We run a robotics club and teaching workshop, and our visitors always want to drive the robot with their own arms. So I'd like a teleoperation set: an upper-body exoskeleton that one person wears, and a small tracked robot with two arms that copies them on a table. The operator has to walk about freely with nothing trailing, and drive the tracks and turn the robot's head with both arms still in use. It should look like a proper armoured show robot. We'd build about 10 sets a year. It's indoors and dry, and our own machines are plain, so members must be able to take it apart and mend it with hand tools.

It has to fit people 440 to 480 mm across the shoulders and 210 to 240 mm deep in the chest, with 25 mm of adjustment in upper-arm length. Somebody will yank a hand, so allow for 30 N there in the worst position. Parked, the robot should stay under 480 mm tall on a base within 280 x 340 mm. Its arms need 290 mm of reach from the shoulder and have to carry our 55 g training weights, hung from the end; no gripping needed. I want the shoulder to go 120 degrees forward and 80 out to the side, the upper arm to twist 80 each way, and the elbow to bend 115. It should manage 0.2 m/s across the table.

Both halves run on 7.4 V packs for an hour, at about 25 W average. The whole set must stay under 7 kg, because one person carries it. The robot may only follow while the operator means it to, and must hold still if the link drops. Bystanders need a way to kill every drive that survives a 100 N slap, and letting it go again mustn't start anything.

The designer's answer:

## What the numbers ask for

The hard case for the worn half is 30 N at the hand. With the upper arm at its longest setting, the arm straight and the grip fully out, the hand is 303 + 286 + 90 = 679 mm from the shoulder. That gives 20.4 N m there, and 30 × 0.376 = 11.3 N m at the elbow and on the twist stop.

For the robot it is an arm held out level with 55 g at the tip. With estimated masses and centres, the shoulder needs (0.218 × 0.05 + 0.05 × 0.115 + 0.21 × 0.145 + 0.055 × 0.325) × 9.81 = 0.64 N m.

## Main choices

| Question | Chosen | Set aside | Why |
|---|---|---|---|
| Reading the wearer's arm | Jointed arms with potentiometers | Inertial sensors strapped on | They drift and need zeroing for each visitor |
| Master's pitch axis | 65 mm behind the shoulder joint | In line with the joint | Sensor and pivot are 60 mm long. Outside a 480 mm wearer they would end 300 mm from the middle, before the lift joint even starts |
| Robot shoulder | Hub in its own bearings | Arm hung on the servo's spline | The spline would carry the arm's tilt as well as its torque |
| Outer pieces | Sintered nylon | Injection moulding | Dozens of different shapes, ten sets a year |

## An axis behind the shoulder, and a grip that slides

With the pitch axis 65 mm back, a straight arm held ahead needs 65 mm more than the links give. The grip therefore rides on a 12.7 mm square tube in the forearm beam, with 90 mm of travel. A spring of about 0.07 N/mm draws it home. It is stretched 67 mm at rest and 157 mm at the end, so it pulls about 4.7 to 11 N.

The master's angles are not the wearer's. The controller works out the hand's position from four pivots and the slide, then the wearer's own angles, and sends those to the robot.

## Eight pivots that take a yank

Each pivot is a hollow 12 mm shaft in two 6801 bearings. They stand 25 mm apart at the shoulder and 17 mm at twist and elbow. Away from the end stops, the worst cases are the pitch pivot with the arm straight out sideways, 30 × 750 / 25 = 900 N on the outer bearing, and the twist pivot with the arm straight, 30 × 482 / 17 = 850 N. The static rating is about 1,040 N. The potentiometer's shaft lies inside the pivot, held by a set screw on its flat, so the sensor carries no bending.

No adhesive holds the bearings, on either half: bonded in, a worn one would take its printed piece with it. The printed seats are reamed or bored 0.03 mm under the bearing. At a pivot that presses at about 0.6 MPa on π × 21 × 5 = 330 mm², so with a friction of 0.3 a hand puller needs about 0.3 × 0.6 × 330 = 60 N. Shoulders with a circlip, or a screwed retainer, keep the bearings from creeping out.

At pitch, twist and elbow a lug in a cup over the boss ends the travel. The lift lands on rubber buffers 16 to 20 mm from its axis. A full yank presses there with 20.4 / 0.02 = 1,000 N or more, and the lift bearings take the reaction.

## A harness on one square tube

A 19 mm aluminium box tube crosses the back and carries arms and shoulder yokes on sleeves. Its weakest section lies at the screw holes 46 mm from the middle. With the arm straight out sideways at the widest setting, 30 × 938 = 28,100 N mm on about 310 mm³ gives about 90 MPa; 6063-T6 yields at about 214. Screw holes every 10 mm set the shoulder width, slots set the chest depth, and the upper arm has three settings 14 mm apart.

## Robot joints: torque needed and torque there

| Axis | Needed | Servo rated / stall |
|---|---|---|
| Shoulder pitch, lift | 0.64 N m | 0.7 / 1.8 N m |
| Twist, elbow | (0.21 × 0.01 + 0.055 × 0.19) × 9.81 = 0.12 N m at the elbow; somewhat more at twist, as the forearm lies beside that axis | 0.35 / 1.0 N m |

Pitch and twist overhang, so an acetal hub runs in 6804 bearings. At pitch the tilt with the arm straight out sideways is 0.64 + (0.53 × 0.078 + 0.08 × 0.04) × 9.81 = 1.1 N m. Two bearings with centres 7 mm apart take it at about 155 N each. Twist has only one; its tilt of (0.21 × 0.055 + 0.055 × 0.235) × 9.81 = 0.24 N m falls partly on the spline, and that share is still to be worked out; if it is too much for the servo, twist needs a second bearing too. Lift and elbow are forks, with the horn on one leg and a small flanged bearing in the other.

Each track has a 100 rpm gearmotor and an 18-tooth sprocket of 10 mm pitch: 100 / 60 × 0.18 = 0.30 m/s unloaded. A micro servo turns the head.

## Materials and processes

| Pieces | Material, process | What it asks of the shape |
|---|---|---|
| Hull, chest, armour, arm links, yokes, grips, wheels | PA12, sintered and painted | Walls of 1.6 to 2 mm, powder outlets, bearing seats reamed or bored afterwards |
| Chassis, back plate, forks | 5052, 1.9 mm, laser and brake | Inside bends of 2 mm; the deep shoulder fork is two angles |
| Cross tube, arm tubes, sliders | 6063-T6 box, sawn and drilled | Straight cuts, holes across |
| Forearm tubes, sprocket hubs | 6061-T6, sawn and drilled | Stock sections |
| Pivots; axles | 7075-T6; 6061-T6, turned | Shoulders and circlip grooves |
| Hubs, horn cups | Acetal, turned | Press fit in the bearings |
| Panels, pads, buffers | ABS, foam, rubber, laser-cut | Flat |

Servos, gearmotors, track chain, potentiometers, bearings, packs, relay and regulator are bought.

## Stopping it

Rocker switch, stop button and a transistor on the board are in series with one relay coil, so each cuts every drive. After a stop the transistor stays off until both triggers are pulled again.

The button stands on two ribs under the rear hull. They are 34 mm apart, so a slap on its rim, 15 mm off centre, puts 100 × 32 / 34 = 94 N on one: 94 × 112 / 4 = 2,630 N mm on a section 3 × 12 mm, about 37 MPa. I take PA12 as good for about 45. The 2 mm plate between the ribs has yet to be calculated; if it is too weak, it must be thicker.

With everything stalled, the drives draw 4 × 2.5 + 4 × 1.4 + 0.7 + 2 × 1.44 = 19.2 A from a 25 A regulator.

## Leads across moving joints

On the master, a cable tie holds the leads to a printed saddle on each side of every joint, with a loop between. No pull reaches a plug, and a lead comes off once its ties are cut. The robot's servo leads rise inside the column and hang in loops to the arms.

## Building and opening it

1. Chassis: motors, wheels, tracks, then column, board and power parts.
2. Hull halves slide on from front and rear; the battery tray follows from below.
3. Chest sides with hubs and servos, chest top with the neck servo, covers, head.
4. Robot arms, from the shoulder outward.
5. Master: cross tube through the back plate, heels and outriggers, yokes, then each arm outward.

Four screws free the front hull and bare the board.

## Against the brief

| Target | Verdict |
|---|---|
| Shoulders 440–480 mm | Met: 430–490, in steps of 20 |
| Chest 210–240 mm | Met: 205–245 |
| Upper arm 25 mm | Met: 28, in two steps |
| 30 N at the hand | Cross tube holds by calculation, and so do the pivot bearings away from the end stops; bearings and buffers at the stops, printed pieces and their screws, and the back plate to be tested. The bearing loads at the stops must be worked out first: above 1,040 N, larger bearings are needed |
| Height, base | Met: about 427 of 480 mm; 240 × 300 within 280 × 340 mm |
| Reach 290 mm | Met: 325 |
| 55 g at the tip | To be tested: 0.64 of the shoulder servo's rated 0.7 N m leaves under a tenth, on estimated masses. If that isn't enough, the shoulders need stronger servos. The weight's loop hangs behind the tip's collar |
| Joint ranges | Met for each axis alone: 135, 90, ±90 and 130 degrees, for 120, 80, ±80 and 115 asked |
| 0.2 m/s | 0.30 unloaded; loaded speed to be tested |
| One hour at 25 W | To be tested: the robot's pack holds 7.4 × 4 = 29.6 Wh, which leaves little for losses and ageing; if it runs short, pack and tray must grow. Met for the master: 1 Ah lasts two hours even at its fuse's 0.5 A |
| Under 7 kg | Estimated at 5.2 kg; adding up the pieces gives nearer 6. To be weighed |
| No trailing lead; hands free to drive | Nothing trails: met, by radio. Each grip has a thumb stick for tracks and head, which work once the controller program is written |
| Follow on purpose, hold on lost link | Provided for by triggers and radio; controller program to be written and tested |
| Kill every drive, 100 N, no restart | Wiring and ribs provide it on paper; the plate between the ribs to be calculated, the slap and the restart logic to be tested |
| Mend with hand tools | Met on paper: screws between the main pieces, glue only on trim, pads, buffers and forearm tips, trigger switches and the slide sensors' levers held by silicone that peels, and bearings in a light press without adhesive, which a hand puller frees at about 60 N; the fit, and the play it leaves in the joints, are to be tested, first at the robot's pitch hubs, where play would put the arm's tilt on the spline |

What stays open or is left out:

- **The arms can hit the hull.** The elbow hangs 203 mm above the table, the hull is 106 mm high, and the forearm is 190 mm long. No stop prevents contact; the controller must hold the last clear pose, and its program isn't written yet.
- **The arms sag when power is cut.** There are no brakes. The club has yet to say whether they may drop after a stop; if not, the arms need brakes or springs.
- **The robot tips at about 20 degrees**, by estimate. It belongs on a level table. Driven over the edge it could land on someone's feet, so the table gets a fixed rim: boards screwed to its edges all round, 80 mm higher than its top. The tracks are 66 mm high and end at least 5 mm inside the hull, whose upright sides begin at 66 mm. So the hull meets the rim on 80 − 66 = 14 mm of height before the tracks can climb it; a rim under 66 mm would pass below the hull. Hanging forearms reach down to 203 − 190 = 13 mm above the table and would strike the rim first, so the program must hold them, and any weight hung from them, at least 90 mm above the table whenever the tracks run. The rim's height is to be tested at full speed. Round a table of 1.2 × 0.8 m, softwood boards of 18 × 100 mm weigh about 4 × 0.018 × 0.1 × 450 = 3.2 kg, which the 7 kg don't allow; so the rim stays on its table, and the robot drives on no table without one.
- **Wrists and waist are rigid**, and the tracks have no encoders.

The rim is part of the table, so the model below doesn't show it. These tests hold up the release: the rim's, because people stand round the table; those of the stop button and the controller program, because they keep the drives still; and that of the bearings' fit, because members have to be able to change them.

design.py (build123d, millimetres) builds the pieces and their assembly, and ends with product, the parts list, where each made piece names the folder of its shop programs. Its other words: bodies: what moves as one, the first standing still; joins: how the copies of a body hold; joints: a tree, each at 0 in the pose drawn; stops: copies that meet at the end of a range; couples: gears, screws, belts and cables; springs: their two ends; cables: drawn only; order: each copy with the way it comes from, and how far; show: about six seconds of the product at work; stands: false if it is held, hung or bolted down; mounted: what a wall, door or bench holds; edge: stands at a table's edge; yearly: how many are made in a year; spec: the ratings, loads, sizes and flows of such a product; drives: what moves each axis; tools: tool points with their payload. Part 1 of 5:

FILE: design.py
"""Teleoperation set: a wearable master with two sensing arms, and the tracked two-arm slave that copies it."""

import math
from collections import defaultdict, namedtuple
from contextlib import contextmanager

from build123d import *


# ---------------------------------------------------------------- axes and pose
# Both halves have the same axes; angles count from a straight, hanging arm. Right and left are the robot's own.
RIGHT, LEFT = -1, 1
SIDES = {RIGHT: "right", LEFT: "left"}
RANGES = {"shoulder pitch": (-45, 135), "shoulder lift": (-10, 90), "arm twist": (-90, 90), "elbow": (0, 130)}  # of the slave
MASTER_RANGES = RANGES | {"shoulder pitch": (-60, 180), "shoulder lift": (-40, 180), "elbow": (0, 145)}  # the stops lie where a person's reach ends, or beyond
MASTER_POSE = {RIGHT: (11, 2, 50, 54), LEFT: (11, 5, 51, 57)}
SLAVE_POSE = {RIGHT: (0, -7, 57, 61), LEFT: (14, 5, 70, 60)}
HEAD_TURN, HEAD_RANGE = -7, 60
BARREL_SWIVEL, BARREL_RISE = -10, {RIGHT: 14, LEFT: 0}  # each barrel is aimed at assembly and clamped by its screws, with no joint
WEARER_AT, WEARER_TURN, WEARER_LEAN = (-600, 298, 601), 17, -2.8
WEARER_SHOULDER = (190, -65, 0)  # his left shoulder joint, from the middle of the master's pitch axis
MASTER_SHOULDER, MASTER_UPPER_ARM = 285, 275  # middle to the lift axis; lift axis to the elbow
SLAVE_SHOULDER, SLAVE_UPPER_ARM, SHOULDER_Z = 138, 135, 338

# ---------------------------------------------------------------- walls, fits and holes
WALL, SKIN = 2, 1.6  # of printed pieces; of the large covers, which carry nothing
PLAY, SLIP = 0.3, 0.2  # a side: round what moves or lies loose; round what is pushed in
LEAD_IN, TIGHT = 0.4, 0.03  # at the mouth of a seat; interference in plastic, also of a bearing in its reamed or bored seat
PILOT, PILOT_SMALL = 2.3, 1.7  # for tapping screws 2.9 and 2.2
CLEAR, CLEAR_SMALL, CLEAR_M3, CLEAR_M4 = 3.2, 2.4, 3.4, 4.5
HEAD_ROOM = 6.2  # counterbore for a 2.9 or M3 head
PILOT_DEEP = 9
INSERT_D, INSERT_L = 5, 8  # heat-set insert M4
CLINCH_HOLE, CLINCH_HOLE_M4 = 4.2, 5.4  # self-clinching nuts and standoffs M3; nuts M4
STANDOFF_L = 8
SHEET, BEND_R = 1.9, 2  # aluminium 5052
PANEL_T = 1.5
SEAM_W, SEAM_DEEP = 1.2, 0.6  # panel lines
BOARD_T, BOARD_CORNER = 1.6, 3
BEARING_688, BEARING_6801, BEARING_6804, BEARING_F693 = (8, 16, 5), (12, 21, 5), (20, 32, 7), (3, 8, 4)  # bore, outside, width
F693_FLANGE, F693_SEAT = (9.5, 0.9), BEARING_F693[1] - 0.01  # pressed into a hole reamed N7
INNER_RING_SHOULDER, OUTER_RING_SHOULDER = 10.2, 14  # for a 688
SHOULDERS_6801, SHOULDERS_6804 = (14, 19), (23, 30)  # for the inner and the outer ring
JOURNAL_688, JOURNAL_6801 = BEARING_688[0] + 0.004, BEARING_6801[0] + 0.005  # k5
JOURNAL_6804 = BEARING_6804[0] + TIGHT
CLIP_T, CLIP_GROOVE, CLIP_SLOT = 0.8, 7.6, 0.9  # circlip DIN 471, 8 mm
PIVOT_CLIP_T, PIVOT_CLIP_GROOVE, PIVOT_CLIP_SLOT = 1, 11.5, 1.1  # circlip DIN 471, 12 mm
CLIP_PLAY = 0.25  # takes up the scatter of the printed web between two bearings
ROCKER_CUT, ROCKER_PIVOT, ROCKER_TABS = (8.5, 13.5), 0.75, 2.5
CHEST_ROCKER_CUT = (13, 19.2)  # snap-in rocker 21 x 15
CHARGE_HOLE, CHARGE_DEEP, CHARGE_TAGS = 8.2, 13, 2  # panel socket 5.5 x 2.1, M8 x 1
STOP_HOLE, STOP_TABS = 16.2, 6.5
TIE_W, TIE_T, TIE_HEAD, TIE_TUNNEL = 2.5, 1, (4.7, 3.6, 5), (3.5, 2)  # cable tie 2.5 x 100

# ---------------------------------------------------------------- standard servo: z along the output, ears on z = 0
SERVO_X, SERVO_W, SERVO_Z = (-30.3, 10.1), 20, (-26.7, 10)
EAR_X, EAR_T, EAR_HOLE = (-37.35, 17.15), 2.5, 4.4
EAR_HOLES = [(x, y) for x in (-34.85, 14.65) for y in (-5, 5)]
SERVO_LEAD_Z = -22.7
HORN_D, HORN_T, HORN_TOP, HORN_CIRCLE, HORN_CENTRE_HOLE, HORN_RECESS = 20, 2.5, 16.6, 14, 6, 1.5
MOUNT_X, MOUNT_HALF = (-39, 19), 12.5  # block round the servo
POCKET_X, POCKET_HALF = (SERVO_X[0] - 0.25, SERVO_X[1] + 0.25), SERVO_W / 2 + 0.25
CRADLE_DEEP = 32.6
CARRIER_D, CARRIER_SEAT = 38, HORN_TOP + 1.5
RETAINER, RETAINER_CORNER, RETAINER_T, RETAINER_SCREW_R = 37, 9, 1.52, 19.5  # screwed over their outer rings
CARRIER_PLAY = 0.6  # the servo floats until the hub has centred it
PITCH_BEARINGS = 2  # side by side, they take the tilt of the whole arm
HUB_D, HUB_NECK, HUB_BORE = 29, 1, 6.5  # the bore passes the horn's centre screw
HUB_L = {1: 15.5, PITCH_BEARINGS: 28.5}  # from the horn's face, with one bearing and with two
HUB_TOP, PITCH_HUB_TOP = (HORN_TOP + length for length in HUB_L.values())
HORN_CUP, HORN_CUP_TOP = (HORN_D + 0.1, 1), 4  # centres the horn by its rim, and lies behind the inner rings
HORN_SCREW_DEEP = 7  # M3 in the output spline
FORK_W, FORK_INSIDE, FORK_FOOT = 26, 51, 13
HUB_X = 80  # outer face of the shoulder hub
SHOULDER_FORK = (SLAVE_SHOULDER - HUB_X, 17.5)  # hub to axis; hub's middle to the horn's leg
ELBOW_FORK = (34, FORK_INSIDE / 2)
TIE_HOLES = (19, 36)  # from the hub, in both legs of the shoulder fork
# micro servo in the neck
MICRO_X, MICRO_W, MICRO_Z, MICRO_HOLES = (-16.7, 6.1), 12.2, (-15.9, 6.8), (-19.2, 8.6)
MICRO_HORN_TOP, MICRO_HORN_HOLES = 15, (-6, 6)
NECK_Z, NECK_SHIFT = 360, 4.5  # the servo is lowered beside its place, where a notch passes its lead

# ---------------------------------------------------------------- tracked base
DECK_Z, DECK_HALF_W, DECK_HALF_L = 69, 65, 146
DECK_UNDER = DECK_Z - SHEET
SIDE_HALF_L, SIDE_BOTTOM = 138, 19
NOSE_HALF, NOSE_BOTTOM, NOSE_CORNER = 60, 40, 14
NOSE_SCREWS = [(-41, 49), (41, 49)]
AXLE_Z, WHEEL_BASE = 33, 210
WHEEL_Y = (-105, -35, 35)  # idler and road wheels
TENSION_SLOT = 6
SIDE_WINDOWS, SIDE_WINDOW = [(y, 42) for y in (-70, 0, 68)], (44, 26, 8)  # between the axles: length, height, corner
TRACK_X, TRACK_W, TRACK_PITCH, TRACK_T = 91, 48, 10, 4
SPROCKET_TEETH, TOOTH_ROW, TOOTH_W = 18, 14, 4
PITCH_R = SPROCKET_TEETH * TRACK_PITCH / (2 * math.pi)
WHEEL_D, WHEEL_W, DRUM_D = 53, 36, 36
WHEEL_MID = TRACK_X - DECK_HALF_W  # wheels, hubs and axles count outward from the chassis
WHEEL_SEATS = (16, 31)
AXLE_GROOVE = WHEEL_SEATS[1] + BEARING_688[2] + CLIP_PLAY
AXLE_L, AXLE_THREAD, AXLE_DRILLED = 38.5, 10, 13
HEX_AF, HEX_Z, SET_SCREW_Z, HEX_THREAD = 12.7, (2.2, 26), 6.5, 9
HEX_BORE, HEX_BORE_END = 4.03, 12  # for the gearmotor's 4 mm D-shaft
MOTOR_D, MOTOR_HOLES, MOTOR_BOSS_HOLE = 25, (-8.5, 8.5), 7.4  # gearmotor 25 mm, two M3 at 17
HULL_HALF_W, HULL_HALF_L, HULL_Z = 120, 150, (66, 104)
HULL_LIP, GLACIS_RUN, SPINE_HALF, SPINE_H = 86, 50, 48, 2
HULL_RIB_X, HULL_POSTS_Y = 56, {"front": (-70, -24), "rear": (24, 126)}
HULL_POSTS = [(x, y) for x in (-HULL_RIB_X, HULL_RIB_X) for half in HULL_POSTS_Y.values() for y in half]
COLLAR_TOP = 152
STOP_AT = (0, 100)
SLAVE_BOARD, SLAVE_BOARD_AT = (92, 80), (0, -72)
BOARD_HOLE_IN = 5
SLAVE_BOARD_HOLES = [(-41, -35), (41, -35), (-41, 35), (23, 35)]
PACK, PACK_Y = (47, 96, 25), -89  # 7.4 V 4 Ah in a hard case
PACK_PAD, PACK_PAD_T, PACK_GAP, PACK_PLAY = (68, 30), 3, 2, 0.7  # the foam is squeezed by a third
PLUG, PLUG_IN, PLUG_POLE, PLUG_Z = (15.6, 16, 8), 7, 3.6, 50  # XT60
TRAY_SCREWS = [(-32, -56), (32, -56)]
REGULATOR_AT, REGULATOR_PITCH = (0, 56), 54
RELAY_AT, FUSE_AT, CONTROL_FUSE_AT = (-36, 72), (30, 72), (47, 72)  # their fixing screws
SLAVE_CHARGE_AT = (38.5, 54)  # in the rear flange
GROMMET_AT, GROMMET_HOLE = (38, -8), 16
DECK_HOLES = [(0, 0, 18), (*STOP_AT, 24)] + [(s * GROMMET_AT[0], GROMMET_AT[1], GROMMET_HOLE) for s in SIDES]  # cable ways
SERVO_SOCKETS_X, SERVO_SOCKETS_Y = (-12, 0, 12), (35, 24, 13)  # on the board: right arm, chest, left arm
MOTOR_SOCKET, CONTROL_SOCKET, SOCKET_PITCH = (30, 13), (-40, 20), 2.5
POWER_SOCKET, POWER_MOUTH = (37, 23.5), 16.4  # XT60; its plug is drawn off rearward beside the column

# ---------------------------------------------------------------- column, chest, head
COLUMN_HALF_W, COLUMN_HALF_D, COLUMN_TOP = 28, 20, 284
COLUMN_SEAM_Z, COLUMN_GROOVE = 179, (7, 10)  # under the front panel; down it
COLUMN_BOLTS = [(x, y) for x in (-22, 22) for y in (-14, 14)]
LUG_X, LUG_BOTTOM = (21, 27), 253
LUG_SCREWS = [(y, z) for y in (-11, 11) for z in (260, 277)]
LEAD_HOLE, LEAD_HOLE_Z, LEAD_TIE_Z = 14, 241, 226  # passes a lead's plug
SERVO_LEAD_D = 2.4
MAIN_SWITCH_AT = (-13, 168)
CHEST_HALF_W, CHEST_HALF_D, CHEST_Z = 73, 33, (268, 364)
CHEST_HIP, CHEST_FOOT = 290, 45  # where the sides turn in; half the width at the bottom
BREAST_Y, BREAST = -48, [(-46, 289), (46, 289), (61, 291), (61, 347), (-61, 347), (-61, 291)]
TOP_T = 7
CHEST_SCREWS_X = (-65, -21, 21, 65)
CHEST_SIDE_X = (45, 57)
TOP_SCREWS = [(s * sum(CHEST_SIDE_X) / 2, y) for s in SIDES for y in (-14.5, 14.5)]
NECK_D, HEAD_HALF_W, HEAD_HALF_D, HEAD_Z = 33, 17, 20, (382, 409)
BARREL_X, BARREL_Z, BREECH_HALF = 54, 400, 11
MOUNT_T, SWIVEL_X = 6, 37  # the swivel screw stands beside the barrel, where a driver reaches it
STUD_AT, BREAST_PANEL = (27, -14), (17, 1.2)  # half width and rise of the middle panel

# ---------------------------------------------------------------- slave arm: drawn for the left side, from the lift axis
LIFT_SERVO_Y = HORN_TOP - SHOULDER_FORK[1]
TWIST_SERVO_Z = HUB_TOP + ELBOW_FORK[0] - SLAVE_UPPER_ARM
SHIELD_Y, SHIELD_HALF, SHIELD_X, SHIELD_Z, SHIELD_BULGE = 9, 33.5, (-12, 28), (-94, 30), 38
SHIELD_SCREWS_Z = (-30, -64)
# forearms are drawn for the right side: x along the forearm, y above it, z outward along the elbow's axis
SPACER_Z, HOUSING_Z = (32, 48), (48, 68)
BLADE_BRACKET_T = 4.5
BRIDGE_POST, BRIDGE_SCREWS = ((21.5, 46), (-12.5, 3)), [(28, -5), (39.5, -5)]
BRIDGE_SPIGOT, SPIGOT_H, SPIGOT_TAPER = ((24, 43.5), (-10, 0.5)), 4, 0.4  # carries the elbow's torque
HOUSING_SCREWS = [(-5, -3), (9, -24)]  # beside the covers
HOUSING = [(-56, -38), (6, -38), (20, -22), (20, 14), (-20, 13), (-70, 9), (-70, -6), (-56, -16)]
SPACER = [(-19, -29), (13, -29), (22, -13), (46, -13), (46, 4), (20, 22), (4, 22), (-2, 8), (-19, -15)]
BLADE = [(-124, 14), (-105, 10), (-20, 14), (8, 25), (10, 37), (-16, 36), (-88, 33), (-110, 26)]
BLADE_SCREWS = [(-62, 21), (-32, 23)]
SIDE_COVER = [(-29, -25), (-19, -36), (3, -34), (-1, -8), (-21, -9)]
FRONT_COVER = [(3, -17), (17, -17), (18, 2), (2, 2)]
TAIL_X, TAIL_Y = (-77, -56), (-37, -19)
TUBE_D, TUBE_WALL, TUBE_X, TUBE_Y = 12.7, 1.2, (4, 140), 2
TUBE_Z = sum(HOUSING_Z) / 2
TUBE_PIN_X, SHROUD_SCREWS_X = 13, (55, 72)
COLLAR_D, COLLAR_END, TIP_X = 18, 40, 190
SHROUD = [(32, -24), (84, -24), (96, -17), (139, -16), (143, -7), (143, 9), (152, 9), (154, 15), (136, 19), (114, 21), (103, 29), (60, 32), (41, 16), (43, -9)]
SHROUD_RIB = [(84, 10), (148, 10), (149, 14), (134, 17), (88, 17)]  # along the upper prong
GUARD = [(26, -29), (56, -27), (60, -35), (79, -33), (74, -19), (79, 1), (47, 1), (23, -19)]
UNDER_TUBE_X, UNDER_TUBE_Y = (62, 124), -14

# ---------------------------------------------------------------- master pivot: z from the sensor's panel toward the outer link
HAND_FORCE = 30  # N at the grip, for stops, pivots and links; the slide and the ranges leave the wearer's arm nothing to push against
BOSS_D, BOSS_MOUTH = 28, 22
SENSOR_PLATE_T, SENSOR_SCREW_R, SENSOR_SCREW_ANGLE, SENSOR_EAR_D = 2, 13.7, 55, 5.5
SENSOR_CAP_WALL, SENSOR_CAP_EAR = 1.3, 1.5
PIVOT_SEAT = 9
PIVOT_SPANS = {"shoulder pitch": 25, "shoulder lift": 25, "arm twist": 17, "elbow": 17}
CUP_D = {"shoulder pitch": 40, "shoulder lift": 36, "arm twist": 36, "elbow": 36}
LUG_H = {"shoulder pitch": 10, "arm twist": 8, "elbow": 8}  # the lift has no lug: its link lands on the shoulder bar
PIVOT_GROOVE = PIVOT_SEAT - CLIP_PLAY
PIVOT_START, PIVOT_BORE = 6.8, 6.1
FLANGE_D, FLANGE_GAP, FLANGE_T, FLANGE_SCREW_R = 28, 3, 2.5, 10.5
PAD_DEEP, PAD_STEP = 7, 3
CUP_BORE, CUP_OVER, STOP_GAP = 29.2, 6, 0.5  # the cup reaches over the boss, so the lug strikes between the bearings
KEY_SCREW_Z, KEY_SCREW_L = 21, 4  # set screw M3 in the pivot, on the flat of the sensor's shaft
POT_SHAFT, POT_FLAT, POT_LONG, POT_BUSH, POT_TAB, POT_LUGS = 6, 4.5, 30, 6.5, 7.8, 17.5  # potentiometer 16 mm, M7 bush
POT_CAN = (16.5, 8.5)
KEY_FLAT = POT_FLAT - POT_SHAFT / 2
PITCH_PANEL_X, LIFT_PANEL_Y, TWIST_PANEL_Z, ELBOW_PANEL_X = 202, -21.5, -158, -19.5
LIFT_SENSOR_TURN = 60  # so that a key reaches its set screw past the link

# ---------------------------------------------------------------- harness: from the middle of the pitch axis
# That axis runs behind the wearer's shoulder joints, so its pivots stand behind the shoulders and the arms rise freely;
# the grips slide forward by what this offset takes from a forward reach
PLATE_Y, PLATE_HALF, PLATE_Z = 40, 62, (-212, 22)
PLATE_BACK = PLATE_Y + SHEET
PLATE_FLANGE, PLATE_KNEE, PLATE_CORNER = (12, 30), -115, 5  # depth at the foot, and from the knee up
PLATE_WINDOWS = [(0, 0, 72, 24), (0, -82, 72, 96), (0, -146, 96, 18)]
CROSS_TUBE, CROSS_WALL, CROSS_CORNER, CROSS_HALF = 19.05, 1.2, 1.5, 205  # carries both arms and both yokes
CROSS_Y = PLATE_BACK + CROSS_TUBE / 2
CROSS_WINDOW, CROSS_RELIEF = CROSS_TUBE + 0.2, 55  # in the plate's flanges; it runs through the bend to here
CROSS_SCREWS_X, CROSS_ACCESS = (-46, 46), 8.5
SLEEVE_BORE, SLEEVE_WALL = CROSS_TUBE + 2 * SLIP, 3.5  # of heels and outriggers
SLEEVE_HALF = SLEEVE_BORE / 2 + SLEEVE_WALL
YOKE_X, YOKE_W, YOKE_T, YOKE_TOP, YOKE_RIB = 111, 37, 7, 50, (13, 4)
YOKE_FLAT, YOKE_FOOT = (-158, 0), -58
HEEL_SCREWS_Y = (-30, -10)
HEEL_W, HEEL_T, HEEL_TOP, HEEL_TRAVEL = 24, 10, 58, 20  # the yokes slide either way, for chests 205 to 245 deep
OUTRIGGER_START, OUTRIGGER_SCREWS_X, OUTRIGGER_PILOTS_X = 135, (150, 170), range(140, 191, 10)  # for shoulders 430 to 490 across
CHEST_PLATE_Y = (-224, -212)
CHEST_PLATE = [(83, -105), (103, -94), (107, -59), (126, -58), (130, 10), (88, 10)]
CHEST_TONGUE, TONGUE_RIBS_Z = [(85, -101), (101, -92), (104, -54), (87, -54)], range(-90, -55, 6)
CHEST_WINDOW = ((92, 107), (-17, 5))
MASTER_SWITCH_AT = tuple(sum(span) / 2 for span in CHEST_WINDOW)  # in the left chest plate
CHEST_PLATE_SCREWS = [(118, -8), (98, -36)]
FITTING_SCREWS = [(94, -62), (93, -80)]
BUCKLE_T, BUCKLE_H, BUCKLE_X, BUCKLE_WAIST, BUCKLE_SLOT, BUCKLE_NOTCH = 9, 34, (46, 99), (64, 77), (79, 84), 4
BUCKLE_WAY, PRONG_T, BARB = (5, 30), 2, 1.2
FINGER_PAD, FINGER_PAD_PROUD = (70, 72.5), 0.2  # of each prong, in the socket's waist
CORD_EYE, ANCHOR_W, ANCHOR_T, ANCHOR_SCREWS_Z = (115, -84), 14, 8, (-31, -51)
CORD_HOLES = [(-49, -203), (49, -203)]
STRAP_Z, STRAP_W, STRAP_T, STRAP_SLOT_X, FITTING_T = -71, 25, 1.2, 41, 6  # webbing 25 in slots 26 x 3
PAD_T, SHOULDER_PAD_T, SHOULDER_PAD_Y, CHEST_PAD_Z = 10, 5, -85, (-53, 7)
MASTER_BOARD, MASTER_BOARD_Z = (100, 70), -82
COVER_HALF, COVER_Z, COVER_DEEP = 58, (-196, -38), 30
COVER_SCREWS = [(s * x, z) for s in SIDES for x, z in ((50, -31), (30, -203))]
MASTER_PACK, MASTER_PACK_Z = (72, 14, 35), -174  # 7.4 V 1 Ah
MASTER_CHARGE_AT = (36, -136)
ARM_SOCKETS = {"grip slide": (27.2, 5), "grip": (30, 29), "elbow": (32.8, 21), "arm twist": (35.6, 13), "shoulder lift": (38.4, 5), "shoulder pitch": (41.2, -3)}  # on the board
BATTERY_SOCKET, SWITCH_SOCKET, MASTER_CONTROLLER = (0, -30), (18, -30), (24.5, -16.6)
SWITCH_PITCH = 2  # JST PH, so that the pack's XH plug and the switch's can't be swapped
USB_WAY = (49, 61), (-106, -91)  # y and z of the opening in cover and flange

# ---------------------------------------------------------------- master arm: drawn for the left side, from the lift axis
CAP = [(-13, -50), (21, -50), (21, 0), (19, 11), (12, 19), (0, 21), (-13, 21)]
CAP_HALF, CAP_BEVEL, CAP_NOTCH, CAP_SCREWS_Z = 33, 5, -12, (-31, -40)
CAP_SLOT = -20  # the outer wall is open down to here, so the arm rises past the shoulder bar
BAR_HALF, BAR_Y = 13, (-14, 11)
BUFFER, BUFFER_T, BUFFER_X = 16, 2, -19  # rubber, sunk by half in the bar's top and underside
BUFFER_FACE = BAR_HALF + BUFFER_T / 2
ARM_TUBE, ARM_TUBE_WALL, ARM_TUBE_CORNER, ARM_TUBE_Z = 28.575, 1.2, 2, (-148, -52)
SLIDE_SCREWS_Z, SHELL_SCREWS_Z = (-62, -90), (-116, -140)
LENGTH_STEP = 14  # the upper arm is let out by one or two steps
SHELL_HALF_W, SHELL_HALF_D, SHELL_CORNER, SHELL_Z = 24, 23, 11, (-197, -104)
LINK_HALF_W, LINK_HALF_D, LINK_TOP = 8, 11, -208
CHEEK = [(-9, -256), (13, -252), (15, -212), (-2, -210), (-15, -224)]
CHEEK_X, CHEEK_SCREWS_Z = 14, (-224, -243)
BEAM_Z, BEAM_BOX_Z = (14.5, 24), 6  # a closed box from the elbow to the wrist
BEAM_Y, BEAM_END, BEAM_HOLLOW = (2, 23), 256, 70
BEAM = [(0, -14), (30, -10), (60, BEAM_Y[0]), (BEAM_END, BEAM_Y[0]), (BEAM_END, BEAM_Y[1]), (50, BEAM_Y[1]), (39, 33), (18, 34), (2, 14)]
ELBOW_GUARD = [(-49, -23), (-3, -28), (8, -17), (37, -11), (50, -24), (89, -33), (113, -24), (120, -6), (92, 4), (60, 21), (41, 8), (20, 8), (8, 22), (-22, 5)]
GUARD_T, GUARD_SCREWS = 12, [(21, -3), (64, 9)]
CUFF = [(124, -22, 35, 4), (175, -32, 39, -4), (210, -33, 45, -10), (256, -35, 43, -8)]  # x, bottom, top, inner edge
CUFF_SIDE, CUFF_SCREWS, CUFF_POST = 34, [(150, 11), (208, 17)], 29  # the posts keep the screws' tips out of the slider's way
CUFF_RELIEF = [(131, -3), (154, -2), (162, 6), (188, 6), (194, 12), (224, 10), (238, 26), (134, 20)]
CUFF_CHANNEL = [(133, 21), (238, 27), (238, 32), (133, 25)]
BLACK_PANEL = [(162, -17), (216, -20), (231, 1), (223, 7), (196, 8), (190, 2), (165, 2)]
GREY_PANEL = [(219, -20), (242, -21), (242, 1), (234, 1)]
GRIP_Z, GRIP_X, GRIP_TOP, GRIP_FOOT = -46, 286, 58, -42
GRIP_ROWS = [(GRIP_FOOT, 274, 30, 24), (-10, 277, 34, 28), (22, 281, 31, 26), (38, 285, 36, 30), (GRIP_TOP, GRIP_X, 40, 34)]  # y, middle, length, width
GRIP_SCREWS_X, GRIP_PLATE_T, GRIP_BRIDGE_T = (262, 274), 5, 9
GRIP_CAP_T, GRIP_CAP_SCREWS = 3, (-14.5, 14.5)
STICK_FRAME, STICK_H, STICK_OVER, STICK_PINS = 16, 11.2, (21.7, 18.2), 3.5  # potentiometers and switch stand out of the frame, pins below it
TRIGGER_Y, TRIGGER_D = 34, 12

# ---------------------------------------------------------------- grip slide: in the forearm beam
GRIP_TRAVEL = 90  # a straight arm, held ahead, asks for 65
SLIDER, SLIDER_WALL, SLIDER_CORNER, SLIDER_X, SLIDER_PLAY = 12.7, 1.2, 1.5, (92, 280), 0.25
SLIDER_Y, SLIDER_Z = sum(BEAM_Y) / 2, (BEAM_BOX_Z + BEAM_Z[1]) / 2
PIN_D, PIN_L, SPRING_PIN_X = 2.9, 19, 87  # the spring is hooked on two tapping screws: this one, and the grip's first
SPRING_WIRE, SPRING_D, SPRING_COILS, SPRING_FREE = 0.6, 5.5, 160, 105  # 4.7 N at home, 11 N at the end
SPRING_FITTED = GRIP_SCREWS_X[0] - SPRING_PIN_X - PIN_D
SLIDE_POT, SLIDE_POT_TRAVEL, SLIDE_POT_HOLES = (128, 9, 7), 100, 120  # slide potentiometer 100 mm, two M3
SLIDE_POT_LEVER, SLIDE_POT_PINS, SLIDE_POT_PIN_L = (4, 1.2, 15), (-56, 52.5, 56.5), 3.5
SLIDE_POT_AT, SHELF_T, SKIRT_Y = (190, -3, 16), 2.5, (-9.5, -8)  # it hangs on a shelf under the beam, behind a skirt
LEVER_X = SLIDE_POT_AT[0] - GRIP_TRAVEL / 2
FINGER_W, FINGER_HEAD, FINGER_GAP = 8, (8, 15), 0.5  # a finger of the grip moves the lever; its head ends the travel on two posts

# ---------------------------------------------------------------- master's leads: tied to a saddle on each side of every joint
SENSOR_LEAD_D, LEADS_IN_ROW = 2.4, 3
SADDLE_L, SADDLE_W, SADDLE_DECK = 7.5, LEADS_IN_ROW * SENSOR_LEAD_D, 1.6
SADDLE_H = SADDLE_DECK + TIE_TUNNEL[1]
HEEL_SADDLE_H = 8.5  # lifts the leads over the plate's flange

ADD, CUT = Mode.ADD, Mode.SUBTRACT
ON_FLOOR = (Align.CENTER, Align.CENTER, Align.MIN)
X, Y, Z = Vector(1, 0, 0), Vector(0, 1, 0), Vector(0, 0, 1)


# ================================================================ features
def both(half):
    return -half, half


def about(middle, size):
    return middle - size / 2, middle + size / 2


def polar(r, angle):
    return r * math.cos(math.radians(angle)), r * math.sin(math.radians(angle))


def middle_of(joint):
    return sum(MASTER_RANGES[joint]) / 2


def stop_angle(joint):
    """Lug and sector share what the travel leaves of the circle."""
    low, high = MASTER_RANGES[joint]
    return (360 - high + low) / 2


def pivot_seats(joint):
    return PIVOT_SEAT, PIVOT_SEAT + PIVOT_SPANS[joint]


def boss_end(joint):
    return pivot_seats(joint)[1] + BEARING_6801[2]


def flange_z(joint):
    return boss_end(joint) + FLANGE_GAP, boss_end(joint) + FLANGE_GAP + FLANGE_T


def pad_end(joint):
    return flange_z(joint)[1] + PAD_DEEP


def cup_rim(joint):
    return boss_end(joint) - CUP_OVER


def lug_z(joint):
    return cup_rim(joint) - LUG_H[joint], cup_rim(joint)


def carrier_top(bearings):
    return CARRIER_SEAT + bearings * BEARING_6804[2]


def corners(size, inside):
    return [(x * (size[0] / 2 - inside), y * (size[1] / 2 - inside)) for x in (-1, 1) for y in (-1, 1)]


def octagon(x, y, corner):
    return [(x[0] + corner, y[0]), (x[1] - corner, y[0]), (x[1], y[0] + corner), (x[1], y[1] - corner), (x[1] - corner, y[1]), (x[0] + corner, y[1]), (x[0], y[1] - corner), (x[0], y[0] + corner)]


def oblong(x, y):
    return [(x[0], y[0]), (x[1], y[0]), (x[1], y[1]), (x[0], y[1])]


def inset(outline, by):
    """An anticlockwise outline with every side moved inward."""
    moved = []
    for before, here, after in zip(outline[-1:] + outline[:-1], outline, outline[1:] + outline[:1]):
        a, b = (Z.cross(Vector(q) - Vector(p)).normalized() for p, q in ((before, here), (here, after)))
        corner = Vector(here) + (a + b) * (by / (1 + a.dot(b)))
        moved.append((corner.X, corner.Y))
    return moved


def block(x, y, z, mode=ADD):
    with Locations((sum(x) / 2, sum(y) / 2, sum(z) / 2)):
        Box(abs(x[1] - x[0]), abs(y[1] - y[0]), abs(z[1] - z[0]), mode=mode)


def rod(d, axis, span, at=(0, 0), mode=ADD, end_d=None):
    """A cylinder or cone along x, y or z; at gives its other two coordinates."""
    start = Vector(*at[: "xyz".index(axis)], span[0], *at["xyz".index(axis) :])
    with Locations(Plane(start, z_dir={"x": X, "y": Y, "z": Z}[axis] * (span[1] - span[0]))):
        if end_d is None:
            Cylinder(d / 2, abs(span[1] - span[0]), align=ON_FLOOR, mode=mode)
        else:
            Cone(d / 2, end_d / 2, abs(span[1] - span[0]), align=ON_FLOOR, mode=mode)


def holes(d, axis, span, *points):
    for at in points or [(0, 0)]:
        rod(d, axis, span, at, CUT)


def seat_bore(size, mouth, floor, fit=-TIGHT):
    """A bearing seat along z with a lead-in at its mouth."""
    d = size + fit
    holes(d, "z", (mouth, floor))
    rod(d + 2 * LEAD_IN, "z", (mouth, mouth + math.copysign(LEAD_IN, floor - mouth)), mode=CUT, end_d=d)


def profile(axis, level, outline, r=0):
    plane = {"x": Plane.YZ.offset(level), "y": Plane.XZ.offset(-level), "z": Plane.XY.offset(level)}[axis]
    with BuildSketch(plane) as face:
        Polygon(*outline, align=None)
        if r:
            fillet(face.vertices(), r)
    return face.sketch


def prism(axis, span, outline, mode=ADD, r=0):
    extrude(profile(axis, span[0], outline, r), amount=span[1] - span[0], dir={"x": X, "y": Y, "z": Z}[axis], mode=mode)


def facets(axis, rows, mode=ADD, r=0, ruled=True):
    """A faceted body through outlines that stand across an axis."""
    loft([profile(axis, level, outline, r) for level, outline in rows], ruled=ruled, mode=mode)


def turned(outline):
    """A solid of revolution about z, from radii and heights."""
    revolve(profile("y", 0, outline), Axis.Z)


def sector(radii, span, middle, angle):
    with BuildPart() as arc:
        revolve(profile("y", 0, oblong(radii, span)), Axis.Z, angle)
    add(arc.part.rotate(Axis.Z, middle - angle / 2))


def mirrored(part, plane):
    with BuildPart() as other_hand:
        mirror(part, about=plane)
    return other_hand.part


HORN_HOLES = [polar(HORN_CIRCLE / 2, 45 + 90 * k) for k in range(4)]
RETAINER_SCREWS = [polar(RETAINER_SCREW_R, 45 + 90 * k) for k in range(4)]
FLANGE_SCREWS = [polar(FLANGE_SCREW_R, 45 + 90 * k) for k in range(4)]
SENSOR_HOLES = [polar(SENSOR_SCREW_R, turn * SENSOR_SCREW_ANGLE + half) for turn in (1, -1) for half in (0, 180)]  # a pair for either arm

# where the servos and sensors lie in their links
PITCH_SERVO = Plane((HUB_X - PITCH_HUB_TOP, 0, SHOULDER_Z), Z, X)
LIFT_SERVO = Plane((0, LIFT_SERVO_Y, 0), Z, -Y)
TWIST_SERVO = Plane((0, 0, TWIST_SERVO_Z), -Y, -Z)
ELBOW_SERVO = Plane((0, 0, HORN_TOP - ELBOW_FORK[1]), -X, -Z)
NECK_SERVO = Plane((0, 0, NECK_Z), -Y, Z)
SENSORS = {
    "shoulder pitch": Plane((PITCH_PANEL_X, 0, 0), -Y, X),
    "shoulder lift": Plane((0, LIFT_PANEL_Y, 0), X.rotate(Axis.Y, -LIFT_SENSOR_TURN), Y),
    "arm twist": Plane((0, 0, TWIST_PANEL_Z), X, -Z),
    "elbow": Plane((ELBOW_PANEL_X, 0, -MASTER_UPPER_ARM), -Z, X),
}
PADS = {  # in the outer link, turned so that each sensor is at mid travel in the middle of its joint's range
    "shoulder pitch": Plane((PITCH_PANEL_X - MASTER_SHOULDER, 0, 0), (-Y).rotate(Axis.X, middle_of("shoulder pitch")), X),
    "shoulder lift": Plane((0, LIFT_PANEL_Y, 0), X.rotate(Axis.Y, middle_of("shoulder lift") - LIFT_SENSOR_TURN), Y),
    "arm twist": SENSORS["arm twist"],
    "elbow": Plane((0, 0, ELBOW_PANEL_X), X.rotate(Axis.Z, -middle_of("elbow")), Z),
}
SADDLES = {  # on top of each saddle: x along the leads toward the hand, z away from the piece
    "heel": Plane((YOKE_X, CROSS_Y + SLEEVE_HALF + HEEL_SADDLE_H, 0), X, Y),
    "outrigger": Plane((182, CROSS_Y + SLEEVE_HALF + SADDLE_H, 0), X, Y),
    "bar": Plane((PADS["shoulder pitch"].origin.X + cup_rim("shoulder pitch") + SADDLE_W / 2, 0, -CUP_D["shoulder pitch"] / 2 - SADDLE_H), -Y, -Z),
    "shell": Plane((-SHELL_HALF_W - SADDLE_H, 0, -126), -Z, -X),
    "link": Plane((-LINK_HALF_W - SADDLE_H, 0, -220), -Z, -X),
    "beam": Plane((100, BEAM_Y[0] - SADDLE_H, 12), X, -Y),
    "skirt": Plane((200, SKIRT_Y[0] - SADDLE_H, 12), X, -Y),
    "grip": Plane((267, GRIP_FOOT - GRIP_BRIDGE_T - SADDLE_H, -2), -Z, -Y),
}


def cradle(at):
    """Holds a servo by its ears; the boss on its floor takes the fork's idler bearing."""
    with Locations(at):
        block(MOUNT_X, both(MOUNT_HALF), (-11, 0))
        block((POCKET_X[0] - WALL, POCKET_X[1] + WALL), both(MOUNT_HALF), (-CRADLE_DEEP, 0))
        rod(4.6, "z", (-CRADLE_DEEP, -CRADLE_DEEP - 0.6))
        block(POCKET_X, both(POCKET_HALF), (SERVO_Z[0] - PLAY, 0), CUT)
        block((POCKET_X[1], MOUNT_X[1]), both(2.3), (SERVO_Z[0] - PLAY, 0), CUT)  # way for the lead
        holes(PILOT, "z", (0, -PILOT_DEEP), *EAR_HOLES)
        holes(PILOT, "z", (SERVO_Z[0], -CRADLE_DEEP - 1))


def carrier(at, bearings=1):
    """Holds a servo by its ears, and the bearings that carry an overhung hub."""
    top = carrier_top(bearings)
    with Locations(at):
        block(MOUNT_X, both(MOUNT_HALF), (EAR_T, 15))
        rod(CARRIER_D, "z", (12, top))
        for ear in RETAINER_SCREWS:
            rod(SENSOR_EAR_D, "z", (top - PILOT_DEEP - 1.5, top), ear)
        block((SERVO_X[0] - CARRIER_PLAY, SERVO_X[1] + CARRIER_PLAY), both(SERVO_W / 2 + CARRIER_PLAY), (EAR_T, 12.2), CUT)
        holes(HORN_D + 2, "z", (EAR_T + 8, CARRIER_SEAT))
        holes(SHOULDERS_6804[1], "z", (HORN_TOP - HORN_CUP[1] - 0.6, CARRIER_SEAT))
        seat_bore(BEARING_6804[1], top, CARRIER_SEAT)
        holes(PILOT, "z", (EAR_T, EAR_T + 8.5), *EAR_HOLES)
        holes(PILOT_SMALL, "z", (top, top - PILOT_DEEP), *RETAINER_SCREWS)


def pivot_boss(joint):
    """The inner link's half of a master pivot: two bearing seats and the sector that ends the travel."""
    (near, far), end = pivot_seats(joint), boss_end(joint)
    with Locations(SENSORS[joint]):
        rod(BOSS_D, "z", (SENSOR_PLATE_T, end))
        for at in SENSOR_HOLES:
            rod(SENSOR_EAR_D, "z", (SENSOR_PLATE_T, SENSOR_PLATE_T + PILOT_DEEP + 1), at)
        if joint in LUG_H:
            sector((BOSS_D / 2 - 1, CUP_D[joint] / 2), (lug_z(joint)[0] - 3, cup_rim(joint) - STOP_GAP), 180, stop_angle(joint))
        holes(BOSS_MOUTH, "z", (SENSOR_PLATE_T, near - 0.5))
        seat_bore(BEARING_6801[1], near - 0.5, near + BEARING_6801[2])
        seat_bore(BEARING_6801[1], end, far)
        holes(SHOULDERS_6801[1], "z", (SENSOR_PLATE_T, end))
        holes(PILOT_SMALL, "z", (SENSOR_PLATE_T, SENSOR_PLATE_T + PILOT_DEEP), *SENSOR_HOLES)
        key_way(joint)


def pivot_pad(joint):
    """The outer link's half of a master pivot: the flange's seat, and a cup round the boss that carries the stop lug."""
    (under, top), rim, end, outside = flange_z(joint), cup_rim(joint), pad_end(joint), CUP_D[joint]
    with Locations(PADS[joint]):
        rod(FLANGE_D, "z", (top, end))
        rod(outside, "z", (rim, end - PAD_STEP))
        holes(CUP_BORE, "z", (rim, under + 1))
        if joint in LUG_H:
            sector((CUP_BORE / 2, outside / 2), lug_z(joint), 0, stop_angle(joint))
        seat_bore(FLANGE_D, under + 1, top, PLAY)
        holes(PILOT, "z", (top, end + 1), *FLANGE_SCREWS)
        key_way(joint)


def key_way(joint):
    """With the joint at mid travel, a hexagon key reaches the pivot's set screw through this hole."""
    holes(CLEAR, "x", (0, CUP_D[joint] / 2 + 1), (0, KEY_SCREW_Z))


def saddle(at, high=SADDLE_H):
    """The leads lie on its deck, and a cable tie passes under it: cut the tie, and a lead comes off with its plug."""
    with Locations(at):
        block(both(SADDLE_L / 2), both(SADDLE_W / 2), (-high - 1, 0))
        block(both(TIE_TUNNEL[0] / 2), both(SADDLE_W / 2), (-SADDLE_H, -SADDLE_DECK), CUT)


def square_tube(axis, span, size, wall, corner):
    prism(axis, span, oblong(both(size / 2), both(size / 2)), r=corner)
    prism(axis, span, oblong(both(size / 2 - wall), both(size / 2 - wall)), CUT, r=corner - wall)


def square_bore(span, size, at):
    """Takes a square tube along x, from a mouth with a lead-in."""
    outline = oblong(about(at[0], size), about(at[1], size))
    prism("x", span, outline, CUT)
    facets("x", [(span[0], inset(outline, -LEAD_IN)), (span[0] + math.copysign(LEAD_IN, span[1] - span[0]), outline)], CUT)


# ================================================================ slave: base
def channel(axis, half, bottom, span):
    """The deck with two flanges bent down."""
    with BuildSketch(Plane.XZ if axis == "y" else Plane.YZ) as section:
        for grow, mode in ((0, ADD), (-SHEET, CUT)):
            with Locations((0, bottom)):
                RectangleRounded(2 * (half + grow), 2 * (DECK_Z + grow - bottom), BEND_R + SHEET + grow, mode=mode)
        with Locations((0, bottom)):
            Rectangle(3 * half, DECK_Z, align=(Align.CENTER, Align.MAX), mode=CUT)
    extrude(section.sketch, amount=span, both=True)


def chassis_holes():
    """Holes of the deck and of a side flange: two coordinates and the diameter."""
    standoffs = [(SLAVE_BOARD_AT[0] + x, SLAVE_BOARD_AT[1] + y) for x, y in SLAVE_BOARD_HOLES]
    deck = [(*at, CLINCH_HOLE) for at in standoffs + CLINCH_NUTS] + [(*at, CLEAR_M4) for at in COLUMN_BOLTS] + [(*at, CLEAR) for at in HULL_POSTS] + DECK_HOLES
    side = [(y, AXLE_Z, CLEAR_M4) for y in WHEEL_Y[1:]] + [(WHEEL_BASE / 2, AXLE_Z, MOTOR_BOSS_HOLE)] + [(WHEEL_BASE / 2 + y, AXLE_Z, CLEAR_M3) for y in MOTOR_HOLES]
    return deck, side


PACK_Z, PLUG_Y = DECK_UNDER - PACK_GAP - PACK[2] / 2, PACK_Y + PACK[1] / 2 - PLUG_IN
REGULATOR_SCREWS = [(REGULATOR_AT[0], y) for y in about(REGULATOR_AT[1], REGULATOR_PITCH)]
POWER_SCREWS = REGULATOR_SCREWS + [RELAY_AT, FUSE_AT, CONTROL_FUSE_AT]
CLINCH_NUTS = TRAY_SCREWS + POWER_SCREWS


def make_chassis():
    deck, side = chassis_holes()
    with BuildPart() as chassis:
        channel("y", DECK_HALF_W, SIDE_BOTTOM, SIDE_HALF_L)
        channel("x", DECK_HALF_L, NOSE_BOTTOM, NOSE_HALF)
        for s in SIDES:
            for end in SIDES:
                corner = [(s * NOSE_HALF, NOSE_BOTTOM), (s * NOSE_HALF, NOSE_BOTTOM + NOSE_CORNER), (s * (NOSE_HALF - NOSE_CORNER), NOSE_BOTTOM)]
                prism("y", about(end * DECK_HALF_L, 3 * SHEET), corner, CUT)
        for x, y, d in deck:
            holes(d, "z", (DECK_UNDER, DECK_Z), (x, y))
        for y, z, d in side:
            holes(d, "x", both(DECK_HALF_W), (y, z))
        with BuildSketch(Plane.YZ):
            with Locations((WHEEL_Y[0], AXLE_Z)):
                SlotCenterToCenter(TENSION_SLOT, CLEAR_M4)
            with Locations(SIDE_WINDOWS):
                RectangleRounded(*SIDE_WINDOW)
        extrude(amount=DECK_HALF_W, both=True, mode=CUT)
        holes(CLEAR, "y", (-DECK_HALF_L, SHEET - DECK_HALF_L), *NOSE_SCREWS)
        holes(CHARGE_HOLE, "y", (DECK_HALF_L, DECK_HALF_L - SHEET), SLAVE_CHARGE_AT)
    return chassis.part


def make_axle():
    journal, groove, seat = JOURNAL_688 / 2, AXLE_GROOVE, WHEEL_SEATS[0]
    shoulder = INNER_RING_SHOULDER / 2
    with BuildPart() as axle:
        turned([(0, 0), (shoulder, 0), (shoulder, seat), (journal, seat), (journal, groove), (CLIP_GROOVE / 2, groove), (CLIP_GROOVE / 2, groove + CLIP_SLOT),
                (journal, groove + CLIP_SLOT), (journal, AXLE_L - LEAD_IN), (journal - LEAD_IN, AXLE_L), (0, AXLE_L)])
        holes(4, "z", (0, AXLE_THREAD))  # M4
        holes(3.3, "z", (AXLE_THREAD, AXLE_DRILLED))
    return axle.part


def make_wheel():
    low, high = about(WHEEL_MID, WHEEL_W)
    inner, outer = WHEEL_SEATS[0], WHEEL_SEATS[1] + BEARING_688[2]
    rim, drum, hub = WHEEL_D / 2, DRUM_D / 2, BEARING_688[1] / 2 + 3
    half = [(hub, inner), (hub, WHEEL_MID - 6.5), (rim - 2.5, WHEEL_MID - 6.5), (rim - 2.5, low), (rim, low), (rim, WHEEL_MID - 4), (drum, WHEEL_MID - 4)]
    with BuildPart() as wheel:
        turned([(0, inner), *half, *[(r, 2 * WHEEL_MID - z) for r, z in half[::-1]], (0, outer)])
        holes(OUTER_RING_SHOULDER, "z", (low, high))
        holes(5, "z", (low, high), *[polar(hub + 2.6, 36 * k) for k in range(10)])
        seat_bore(BEARING_688[1], inner, inner + BEARING_688[2])
        seat_bore(BEARING_688[1], outer, WHEEL_SEATS[1])
    return wheel.part


def make_sprocket():
    root, tip = WHEEL_D / 2, WHEEL_D / 2 + TRACK_T
    low, high = about(WHEEL_MID, 2 * TOOTH_ROW + TOOTH_W)
    with BuildPart() as sprocket:
        rod(DRUM_D, "z", (low, high))
        for z in (low, high - TOOTH_W):
            with BuildSketch(Plane.XY.offset(z)):
                Circle(root)
                with PolarLocations(0, SPROCKET_TEETH):
                    Polygon((root - 1, -2.4), (tip, -1), (tip, 1), (root - 1, 2.4), align=None)
            extrude(amount=TOOTH_W)
        with BuildSketch(Plane.XY.offset(low)):
            RegularPolygon(HEX_AF / 2 + SLIP, 6, major_radius=False)
        extrude(amount=HEX_Z[1] - low, mode=CUT)
        holes(DRUM_D - 6, "z", (HEX_Z[1] + 4, high))
        holes(CLEAR_M4, "z", (low, high))
        holes(5, "z", (low, high), *[polar(11.5, 60 * k) for k in range(6)])
    return sprocket.part


def make_sprocket_hub():
    with BuildPart() as hub:
        with BuildSketch(Plane.XY.offset(HEX_Z[0])):
            RegularPolygon(HEX_AF / 2, 6, major_radius=False)
        extrude(amount=HEX_Z[1] - HEX_Z[0])
        holes(3.3, "z", HEX_Z)
        holes(HEX_BORE, "z", (HEX_Z[0], HEX_BORE_END))
        holes(4, "z", (HEX_Z[1] - HEX_THREAD, HEX_Z[1]))  # M4
        holes(3, "y", (0, HEX_AF), (0, SET_SCREW_Z))  # M3
    return hub.part

def make_battery_tray():
    half, rear, floor = PACK[0] / 2 + PACK_PLAY, PACK_Y + PACK[1] / 2 + PACK_PLAY, DECK_UNDER - PACK_GAP - PACK[2]
    nose = SHEET - DECK_HALF_L
    with BuildPart() as tray:
        block(both(half + WALL), (nose + 3, rear + WALL), (floor - WALL, DECK_UNDER))
        block(both(46), (nose, nose + 6.8), (floor + 2, floor + 15))
        for x, y in TRAY_SCREWS:
            block((0, x + math.copysign(5, x)), about(y, 12), (DECK_UNDER - 3, DECK_UNDER))
        for x, z in NOSE_SCREWS:
            rod(8, "y", (nose, nose + 10), (x, z))
        block(both(half), about(PACK_Y, PACK[1] + 2 * PACK_PLAY), (floor, DECK_UNDER), CUT)
        block(both(12), (rear, rear + WALL), (floor + 3, DECK_UNDER), CUT)  # way for the plug
        block(both(half - 8), about(PACK_Y, PACK[1] - 24), (floor - WALL, floor), CUT)
        holes(CLEAR_M3, "z", (floor, DECK_UNDER), *TRAY_SCREWS)
        holes(PILOT, "y", (nose, nose + 10), *NOSE_SCREWS)
    return tray.part


def hull_side(top, inside=0):
    outline = [(-HULL_HALF_L, HULL_Z[0] - inside), (HULL_HALF_L, HULL_Z[0] - inside), (HULL_HALF_L, top - 12), (HULL_HALF_L - 15, top), (GLACIS_RUN - HULL_HALF_L, top), (-HULL_HALF_L, HULL_LIP + top - HULL_Z[1])]
    return inset(outline, inside)


def hull_half(end):
    """Either half slides off the column by itself: the front one bares the board. The seam is"""
    top, edge = HULL_Z[1] + SPINE_H, 5
    with BuildPart() as hull:
        facets("x", [(-HULL_HALF_W, hull_side(HULL_Z[1] - edge)), (edge - HULL_HALF_W, hull_side(HULL_Z[1])), (HULL_HALF_W - edge, hull_side(HULL_Z[1])), (HULL_HALF_W, hull_side(HULL_Z[1] - edge))])
        prism("x", both(SPINE_HALF), hull_side(top))
        facets("z", [(top, octagon(both(42), both(38), 10)), (COLLAR_TOP - 10, octagon(both(36), both(30), 6)), (COLLAR_TOP, octagon(both(33), both(26), 4))])
        inner, knee = HULL_HALF_W - SKIN, HULL_HALF_W - edge - 0.8
        facets("x", [(-inner, hull_side(HULL_Z[1] - 4.2, SKIN)), (-knee, hull_side(HULL_Z[1], SKIN)), (knee, hull_side(HULL_Z[1], SKIN)), (inner, hull_side(HULL_Z[1] - 4.2, SKIN))], CUT)
        prism("x", both(SPINE_HALF - SKIN), hull_side(top, SKIN), CUT)
        facets("z", [(top - SKIN, octagon(both(40), both(36), 9)), (COLLAR_TOP - 10, octagon(both(34), both(28), 5)), (COLLAR_TOP - WALL, octagon(both(31), both(24), 3))], CUT)
        block(both(COLUMN_HALF_W + 0.4), (-COLUMN_HALF_D - 2, COLUMN_HALF_D + 0.4), (top, COLLAR_TOP), CUT)
        block(both(DECK_HALF_W), (-HULL_HALF_L, WALL - HULL_HALF_L), (HULL_Z[0], DECK_Z + 1), CUT)  # the nose plate shows here
        for x in both(SPINE_HALF):  # the spine's edges run on down the lip
            prism("z", (HULL_Z[0], HULL_LIP), [(x - SEAM_W / 2, -HULL_HALF_L), (x + SEAM_W / 2, -HULL_HALF_L), (x, SEAM_DEEP - HULL_HALF_L)], CUT)
        block(both(17), about(STOP_AT[1], 34), (top - WALL, top))
        for y in about(STOP_AT[1], 34):  # these carry a blow on the stop button
            block(both(HULL_RIB_X), about(y, WALL + 1), (HULL_Z[1] - 10, HULL_Z[1] - 1))
            block(both(SPINE_HALF - 1), about(y, WALL + 1), (HULL_Z[1] - 1, top - 1))
        for x in both(HULL_RIB_X):
            block(about(x, WALL + 1), (GLACIS_RUN - HULL_HALF_L, HULL_HALF_L - 20), (HULL_Z[1] - 10, HULL_Z[1] - 1))
        for at in HULL_POSTS:
            rod(9, "z", (DECK_Z, HULL_Z[1] - 1), at)
        holes(PILOT, "z", (DECK_Z, DECK_Z + PILOT_DEEP), *HULL_POSTS)
        holes(STOP_HOLE, "z", (top - WALL, top), STOP_AT)
        block(both(HULL_HALF_W), (end * SLIP, end * HULL_HALF_L), (HULL_Z[0], COLLAR_TOP), Mode.INTERSECT)
    return hull.part


def make_hull_front():
    return hull_half(-1)


def make_hull_rear():
    return hull_half(1)


# ================================================================ slave: column, chest and head
def make_column():
    inner_x, inner_y = COLUMN_HALF_W - WALL, COLUMN_HALF_D - WALL
    with BuildPart() as column:
        prism("z", (DECK_Z, LUG_BOTTOM), oblong(both(COLUMN_HALF_W), both(COLUMN_HALF_D)), r=2)
        block(both(LUG_X[0]), both(COLUMN_HALF_D), (LUG_BOTTOM, COLUMN_TOP))
        facets("y", [(-COLUMN_HALF_D, oblong(both(17), (COLUMN_SEAM_Z, CHEST_Z[0] - 1))), (-COLUMN_HALF_D - 1.5, oblong(both(15), (COLUMN_SEAM_Z + 2, CHEST_Z[0] - 1)))])
        block(COLUMN_GROOVE, (-COLUMN_HALF_D - 1.5, -COLUMN_HALF_D), (COLUMN_SEAM_Z, CHEST_Z[0]), CUT)
        prism("x", both(COLUMN_HALF_W), [(-COLUMN_HALF_D, COLUMN_SEAM_Z - SEAM_W), (SEAM_DEEP - COLUMN_HALF_D, COLUMN_SEAM_Z - SEAM_W / 2), (-COLUMN_HALF_D, COLUMN_SEAM_Z)], CUT)
        block(both(inner_x), both(inner_y), (DECK_Z + 3, LUG_BOTTOM - 4), CUT)
        block(both(LUG_X[0] - 7), both(inner_y), (LUG_BOTTOM - 4, COLUMN_TOP), CUT)
        for x, y in COLUMN_BOLTS:
            block((x - math.copysign(5, x), math.copysign(inner_x, x)), (y - math.copysign(5, y), math.copysign(inner_y, y)), (DECK_Z, DECK_Z + 13))
        holes(INSERT_D, "z", (DECK_Z, DECK_Z + INSERT_L + 2), *COLUMN_BOLTS)
        holes(DECK_HOLES[0][2] - 4, "z", (DECK_Z, DECK_Z + 3))  # keeps the wires off the edge of the deck
        block(both(16), (-COLUMN_HALF_D, -inner_y), (DECK_Z + 7, DECK_Z + 33), CUT)  # the loom comes in from the board
        holes(LEAD_HOLE, "x", both(COLUMN_HALF_W), (0, LEAD_HOLE_Z))
        holes(CLEAR_M3, "x", both(COLUMN_HALF_W), *[(y, LEAD_TIE_Z) for y in about(0, TIE_HOLES[1] - TIE_HOLES[0])])
        for s in SIDES:
            holes(PILOT, "x", (s * LUG_X[0], s * (LUG_X[0] - 7)), *LUG_SCREWS)
        block(about(MAIN_SWITCH_AT[0], ROCKER_CUT[0]), (-COLUMN_HALF_D, -inner_y), about(MAIN_SWITCH_AT[1], ROCKER_CUT[1]), CUT)
    return column.part


def make_chest_side():
    (near, far), top = CHEST_SIDE_X, CHEST_Z[1] - TOP_T
    with BuildPart() as side:
        prism("y", both(COLUMN_HALF_D), [(LUG_X[0], LUG_BOTTOM), (LUG_X[1], LUG_BOTTOM), (LUG_X[1], 283), (near, 283), (far, 292), (far, 296), (LUG_X[0], 296)])
        block((LUG_X[1] + 3, near - 3), both(COLUMN_HALF_D - 4), (283, 296), CUT)
        block(CHEST_SIDE_X, both(COLUMN_HALF_D), (296, top))
        block((near + 3, far), both(COLUMN_HALF_D - 4), (296, SHOULDER_Z - CARRIER_D / 2 - 1), CUT)
        carrier(PITCH_SERVO, PITCH_BEARINGS)
        holes(CLEAR, "x", LUG_X, *LUG_SCREWS)
        holes(PILOT, "z", (top, top - 7), *[at for at in TOP_SCREWS if at[0] > 0])
    return side.part


def make_chest_top():
    low, high = CHEST_Z[1] - TOP_T, CHEST_Z[1]
    half_d = CHEST_HALF_D - WALL
    with BuildPart() as top:
        block(both(CHEST_HALF_W - WALL - PLAY), both(half_d), (low, high))
        for s in SIDES:
            block((s * 12, s * (CHEST_SIDE_X[0] - 3)), both(half_d - 11), (low, high - 2.5), CUT)
            block((s * (CHEST_SIDE_X[1] + 1), s * (CHEST_HALF_W - 2 * WALL - PLAY)), both(half_d - 11), (low, high - 2.5), CUT)
            holes(PILOT, "y", (s * half_d, s * (half_d - PILOT_DEEP)), *[(x, high - TOP_T / 2) for x in CHEST_SCREWS_X])
            rod(10, "z", (low, high), (s * SWIVEL_X, 0))
            holes(PILOT, "z", (low, high), (s * SWIVEL_X, 0))
        rod(6, "z", (high, high + 10), STUD_AT)
        holes(CLEAR, "z", (low, high), *TOP_SCREWS)
        holes(HEAD_ROOM, "z", (low + 3.5, high), *TOP_SCREWS)
        with Locations(NECK_SERVO):
            ends, near, far = (MICRO_HOLES[0] - 3, MICRO_HOLES[1] + 3), -MICRO_W / 2, MICRO_W / 2 + NECK_SHIFT
            block(ends, (near - 2, far), (-8, 0))  # open at the far side, where the left pitch servo's lead rises
            block(ends, (near - 0.4, far + 0.4), (0, TOP_T), CUT)
            block((MICRO_X[0] - 0.25, MICRO_X[1] + 0.25), (near - 0.25, far + 0.25), (-8, 0), CUT)
            block((MICRO_X[1], MICRO_X[1] + 3.5), about(NECK_SHIFT, 4), (-8, 0), CUT)  # way for the lead
            holes(PILOT_SMALL, "z", (-8, 0), *[(x, 0) for x in MICRO_HOLES])
    return top.part


def chest_outline(top):
    return [(-CHEST_FOOT, CHEST_Z[0]), (CHEST_FOOT, CHEST_Z[0]), (CHEST_HALF_W, CHEST_HIP), (CHEST_HALF_W, top), (-CHEST_HALF_W, top), (-CHEST_HALF_W, CHEST_HIP)]
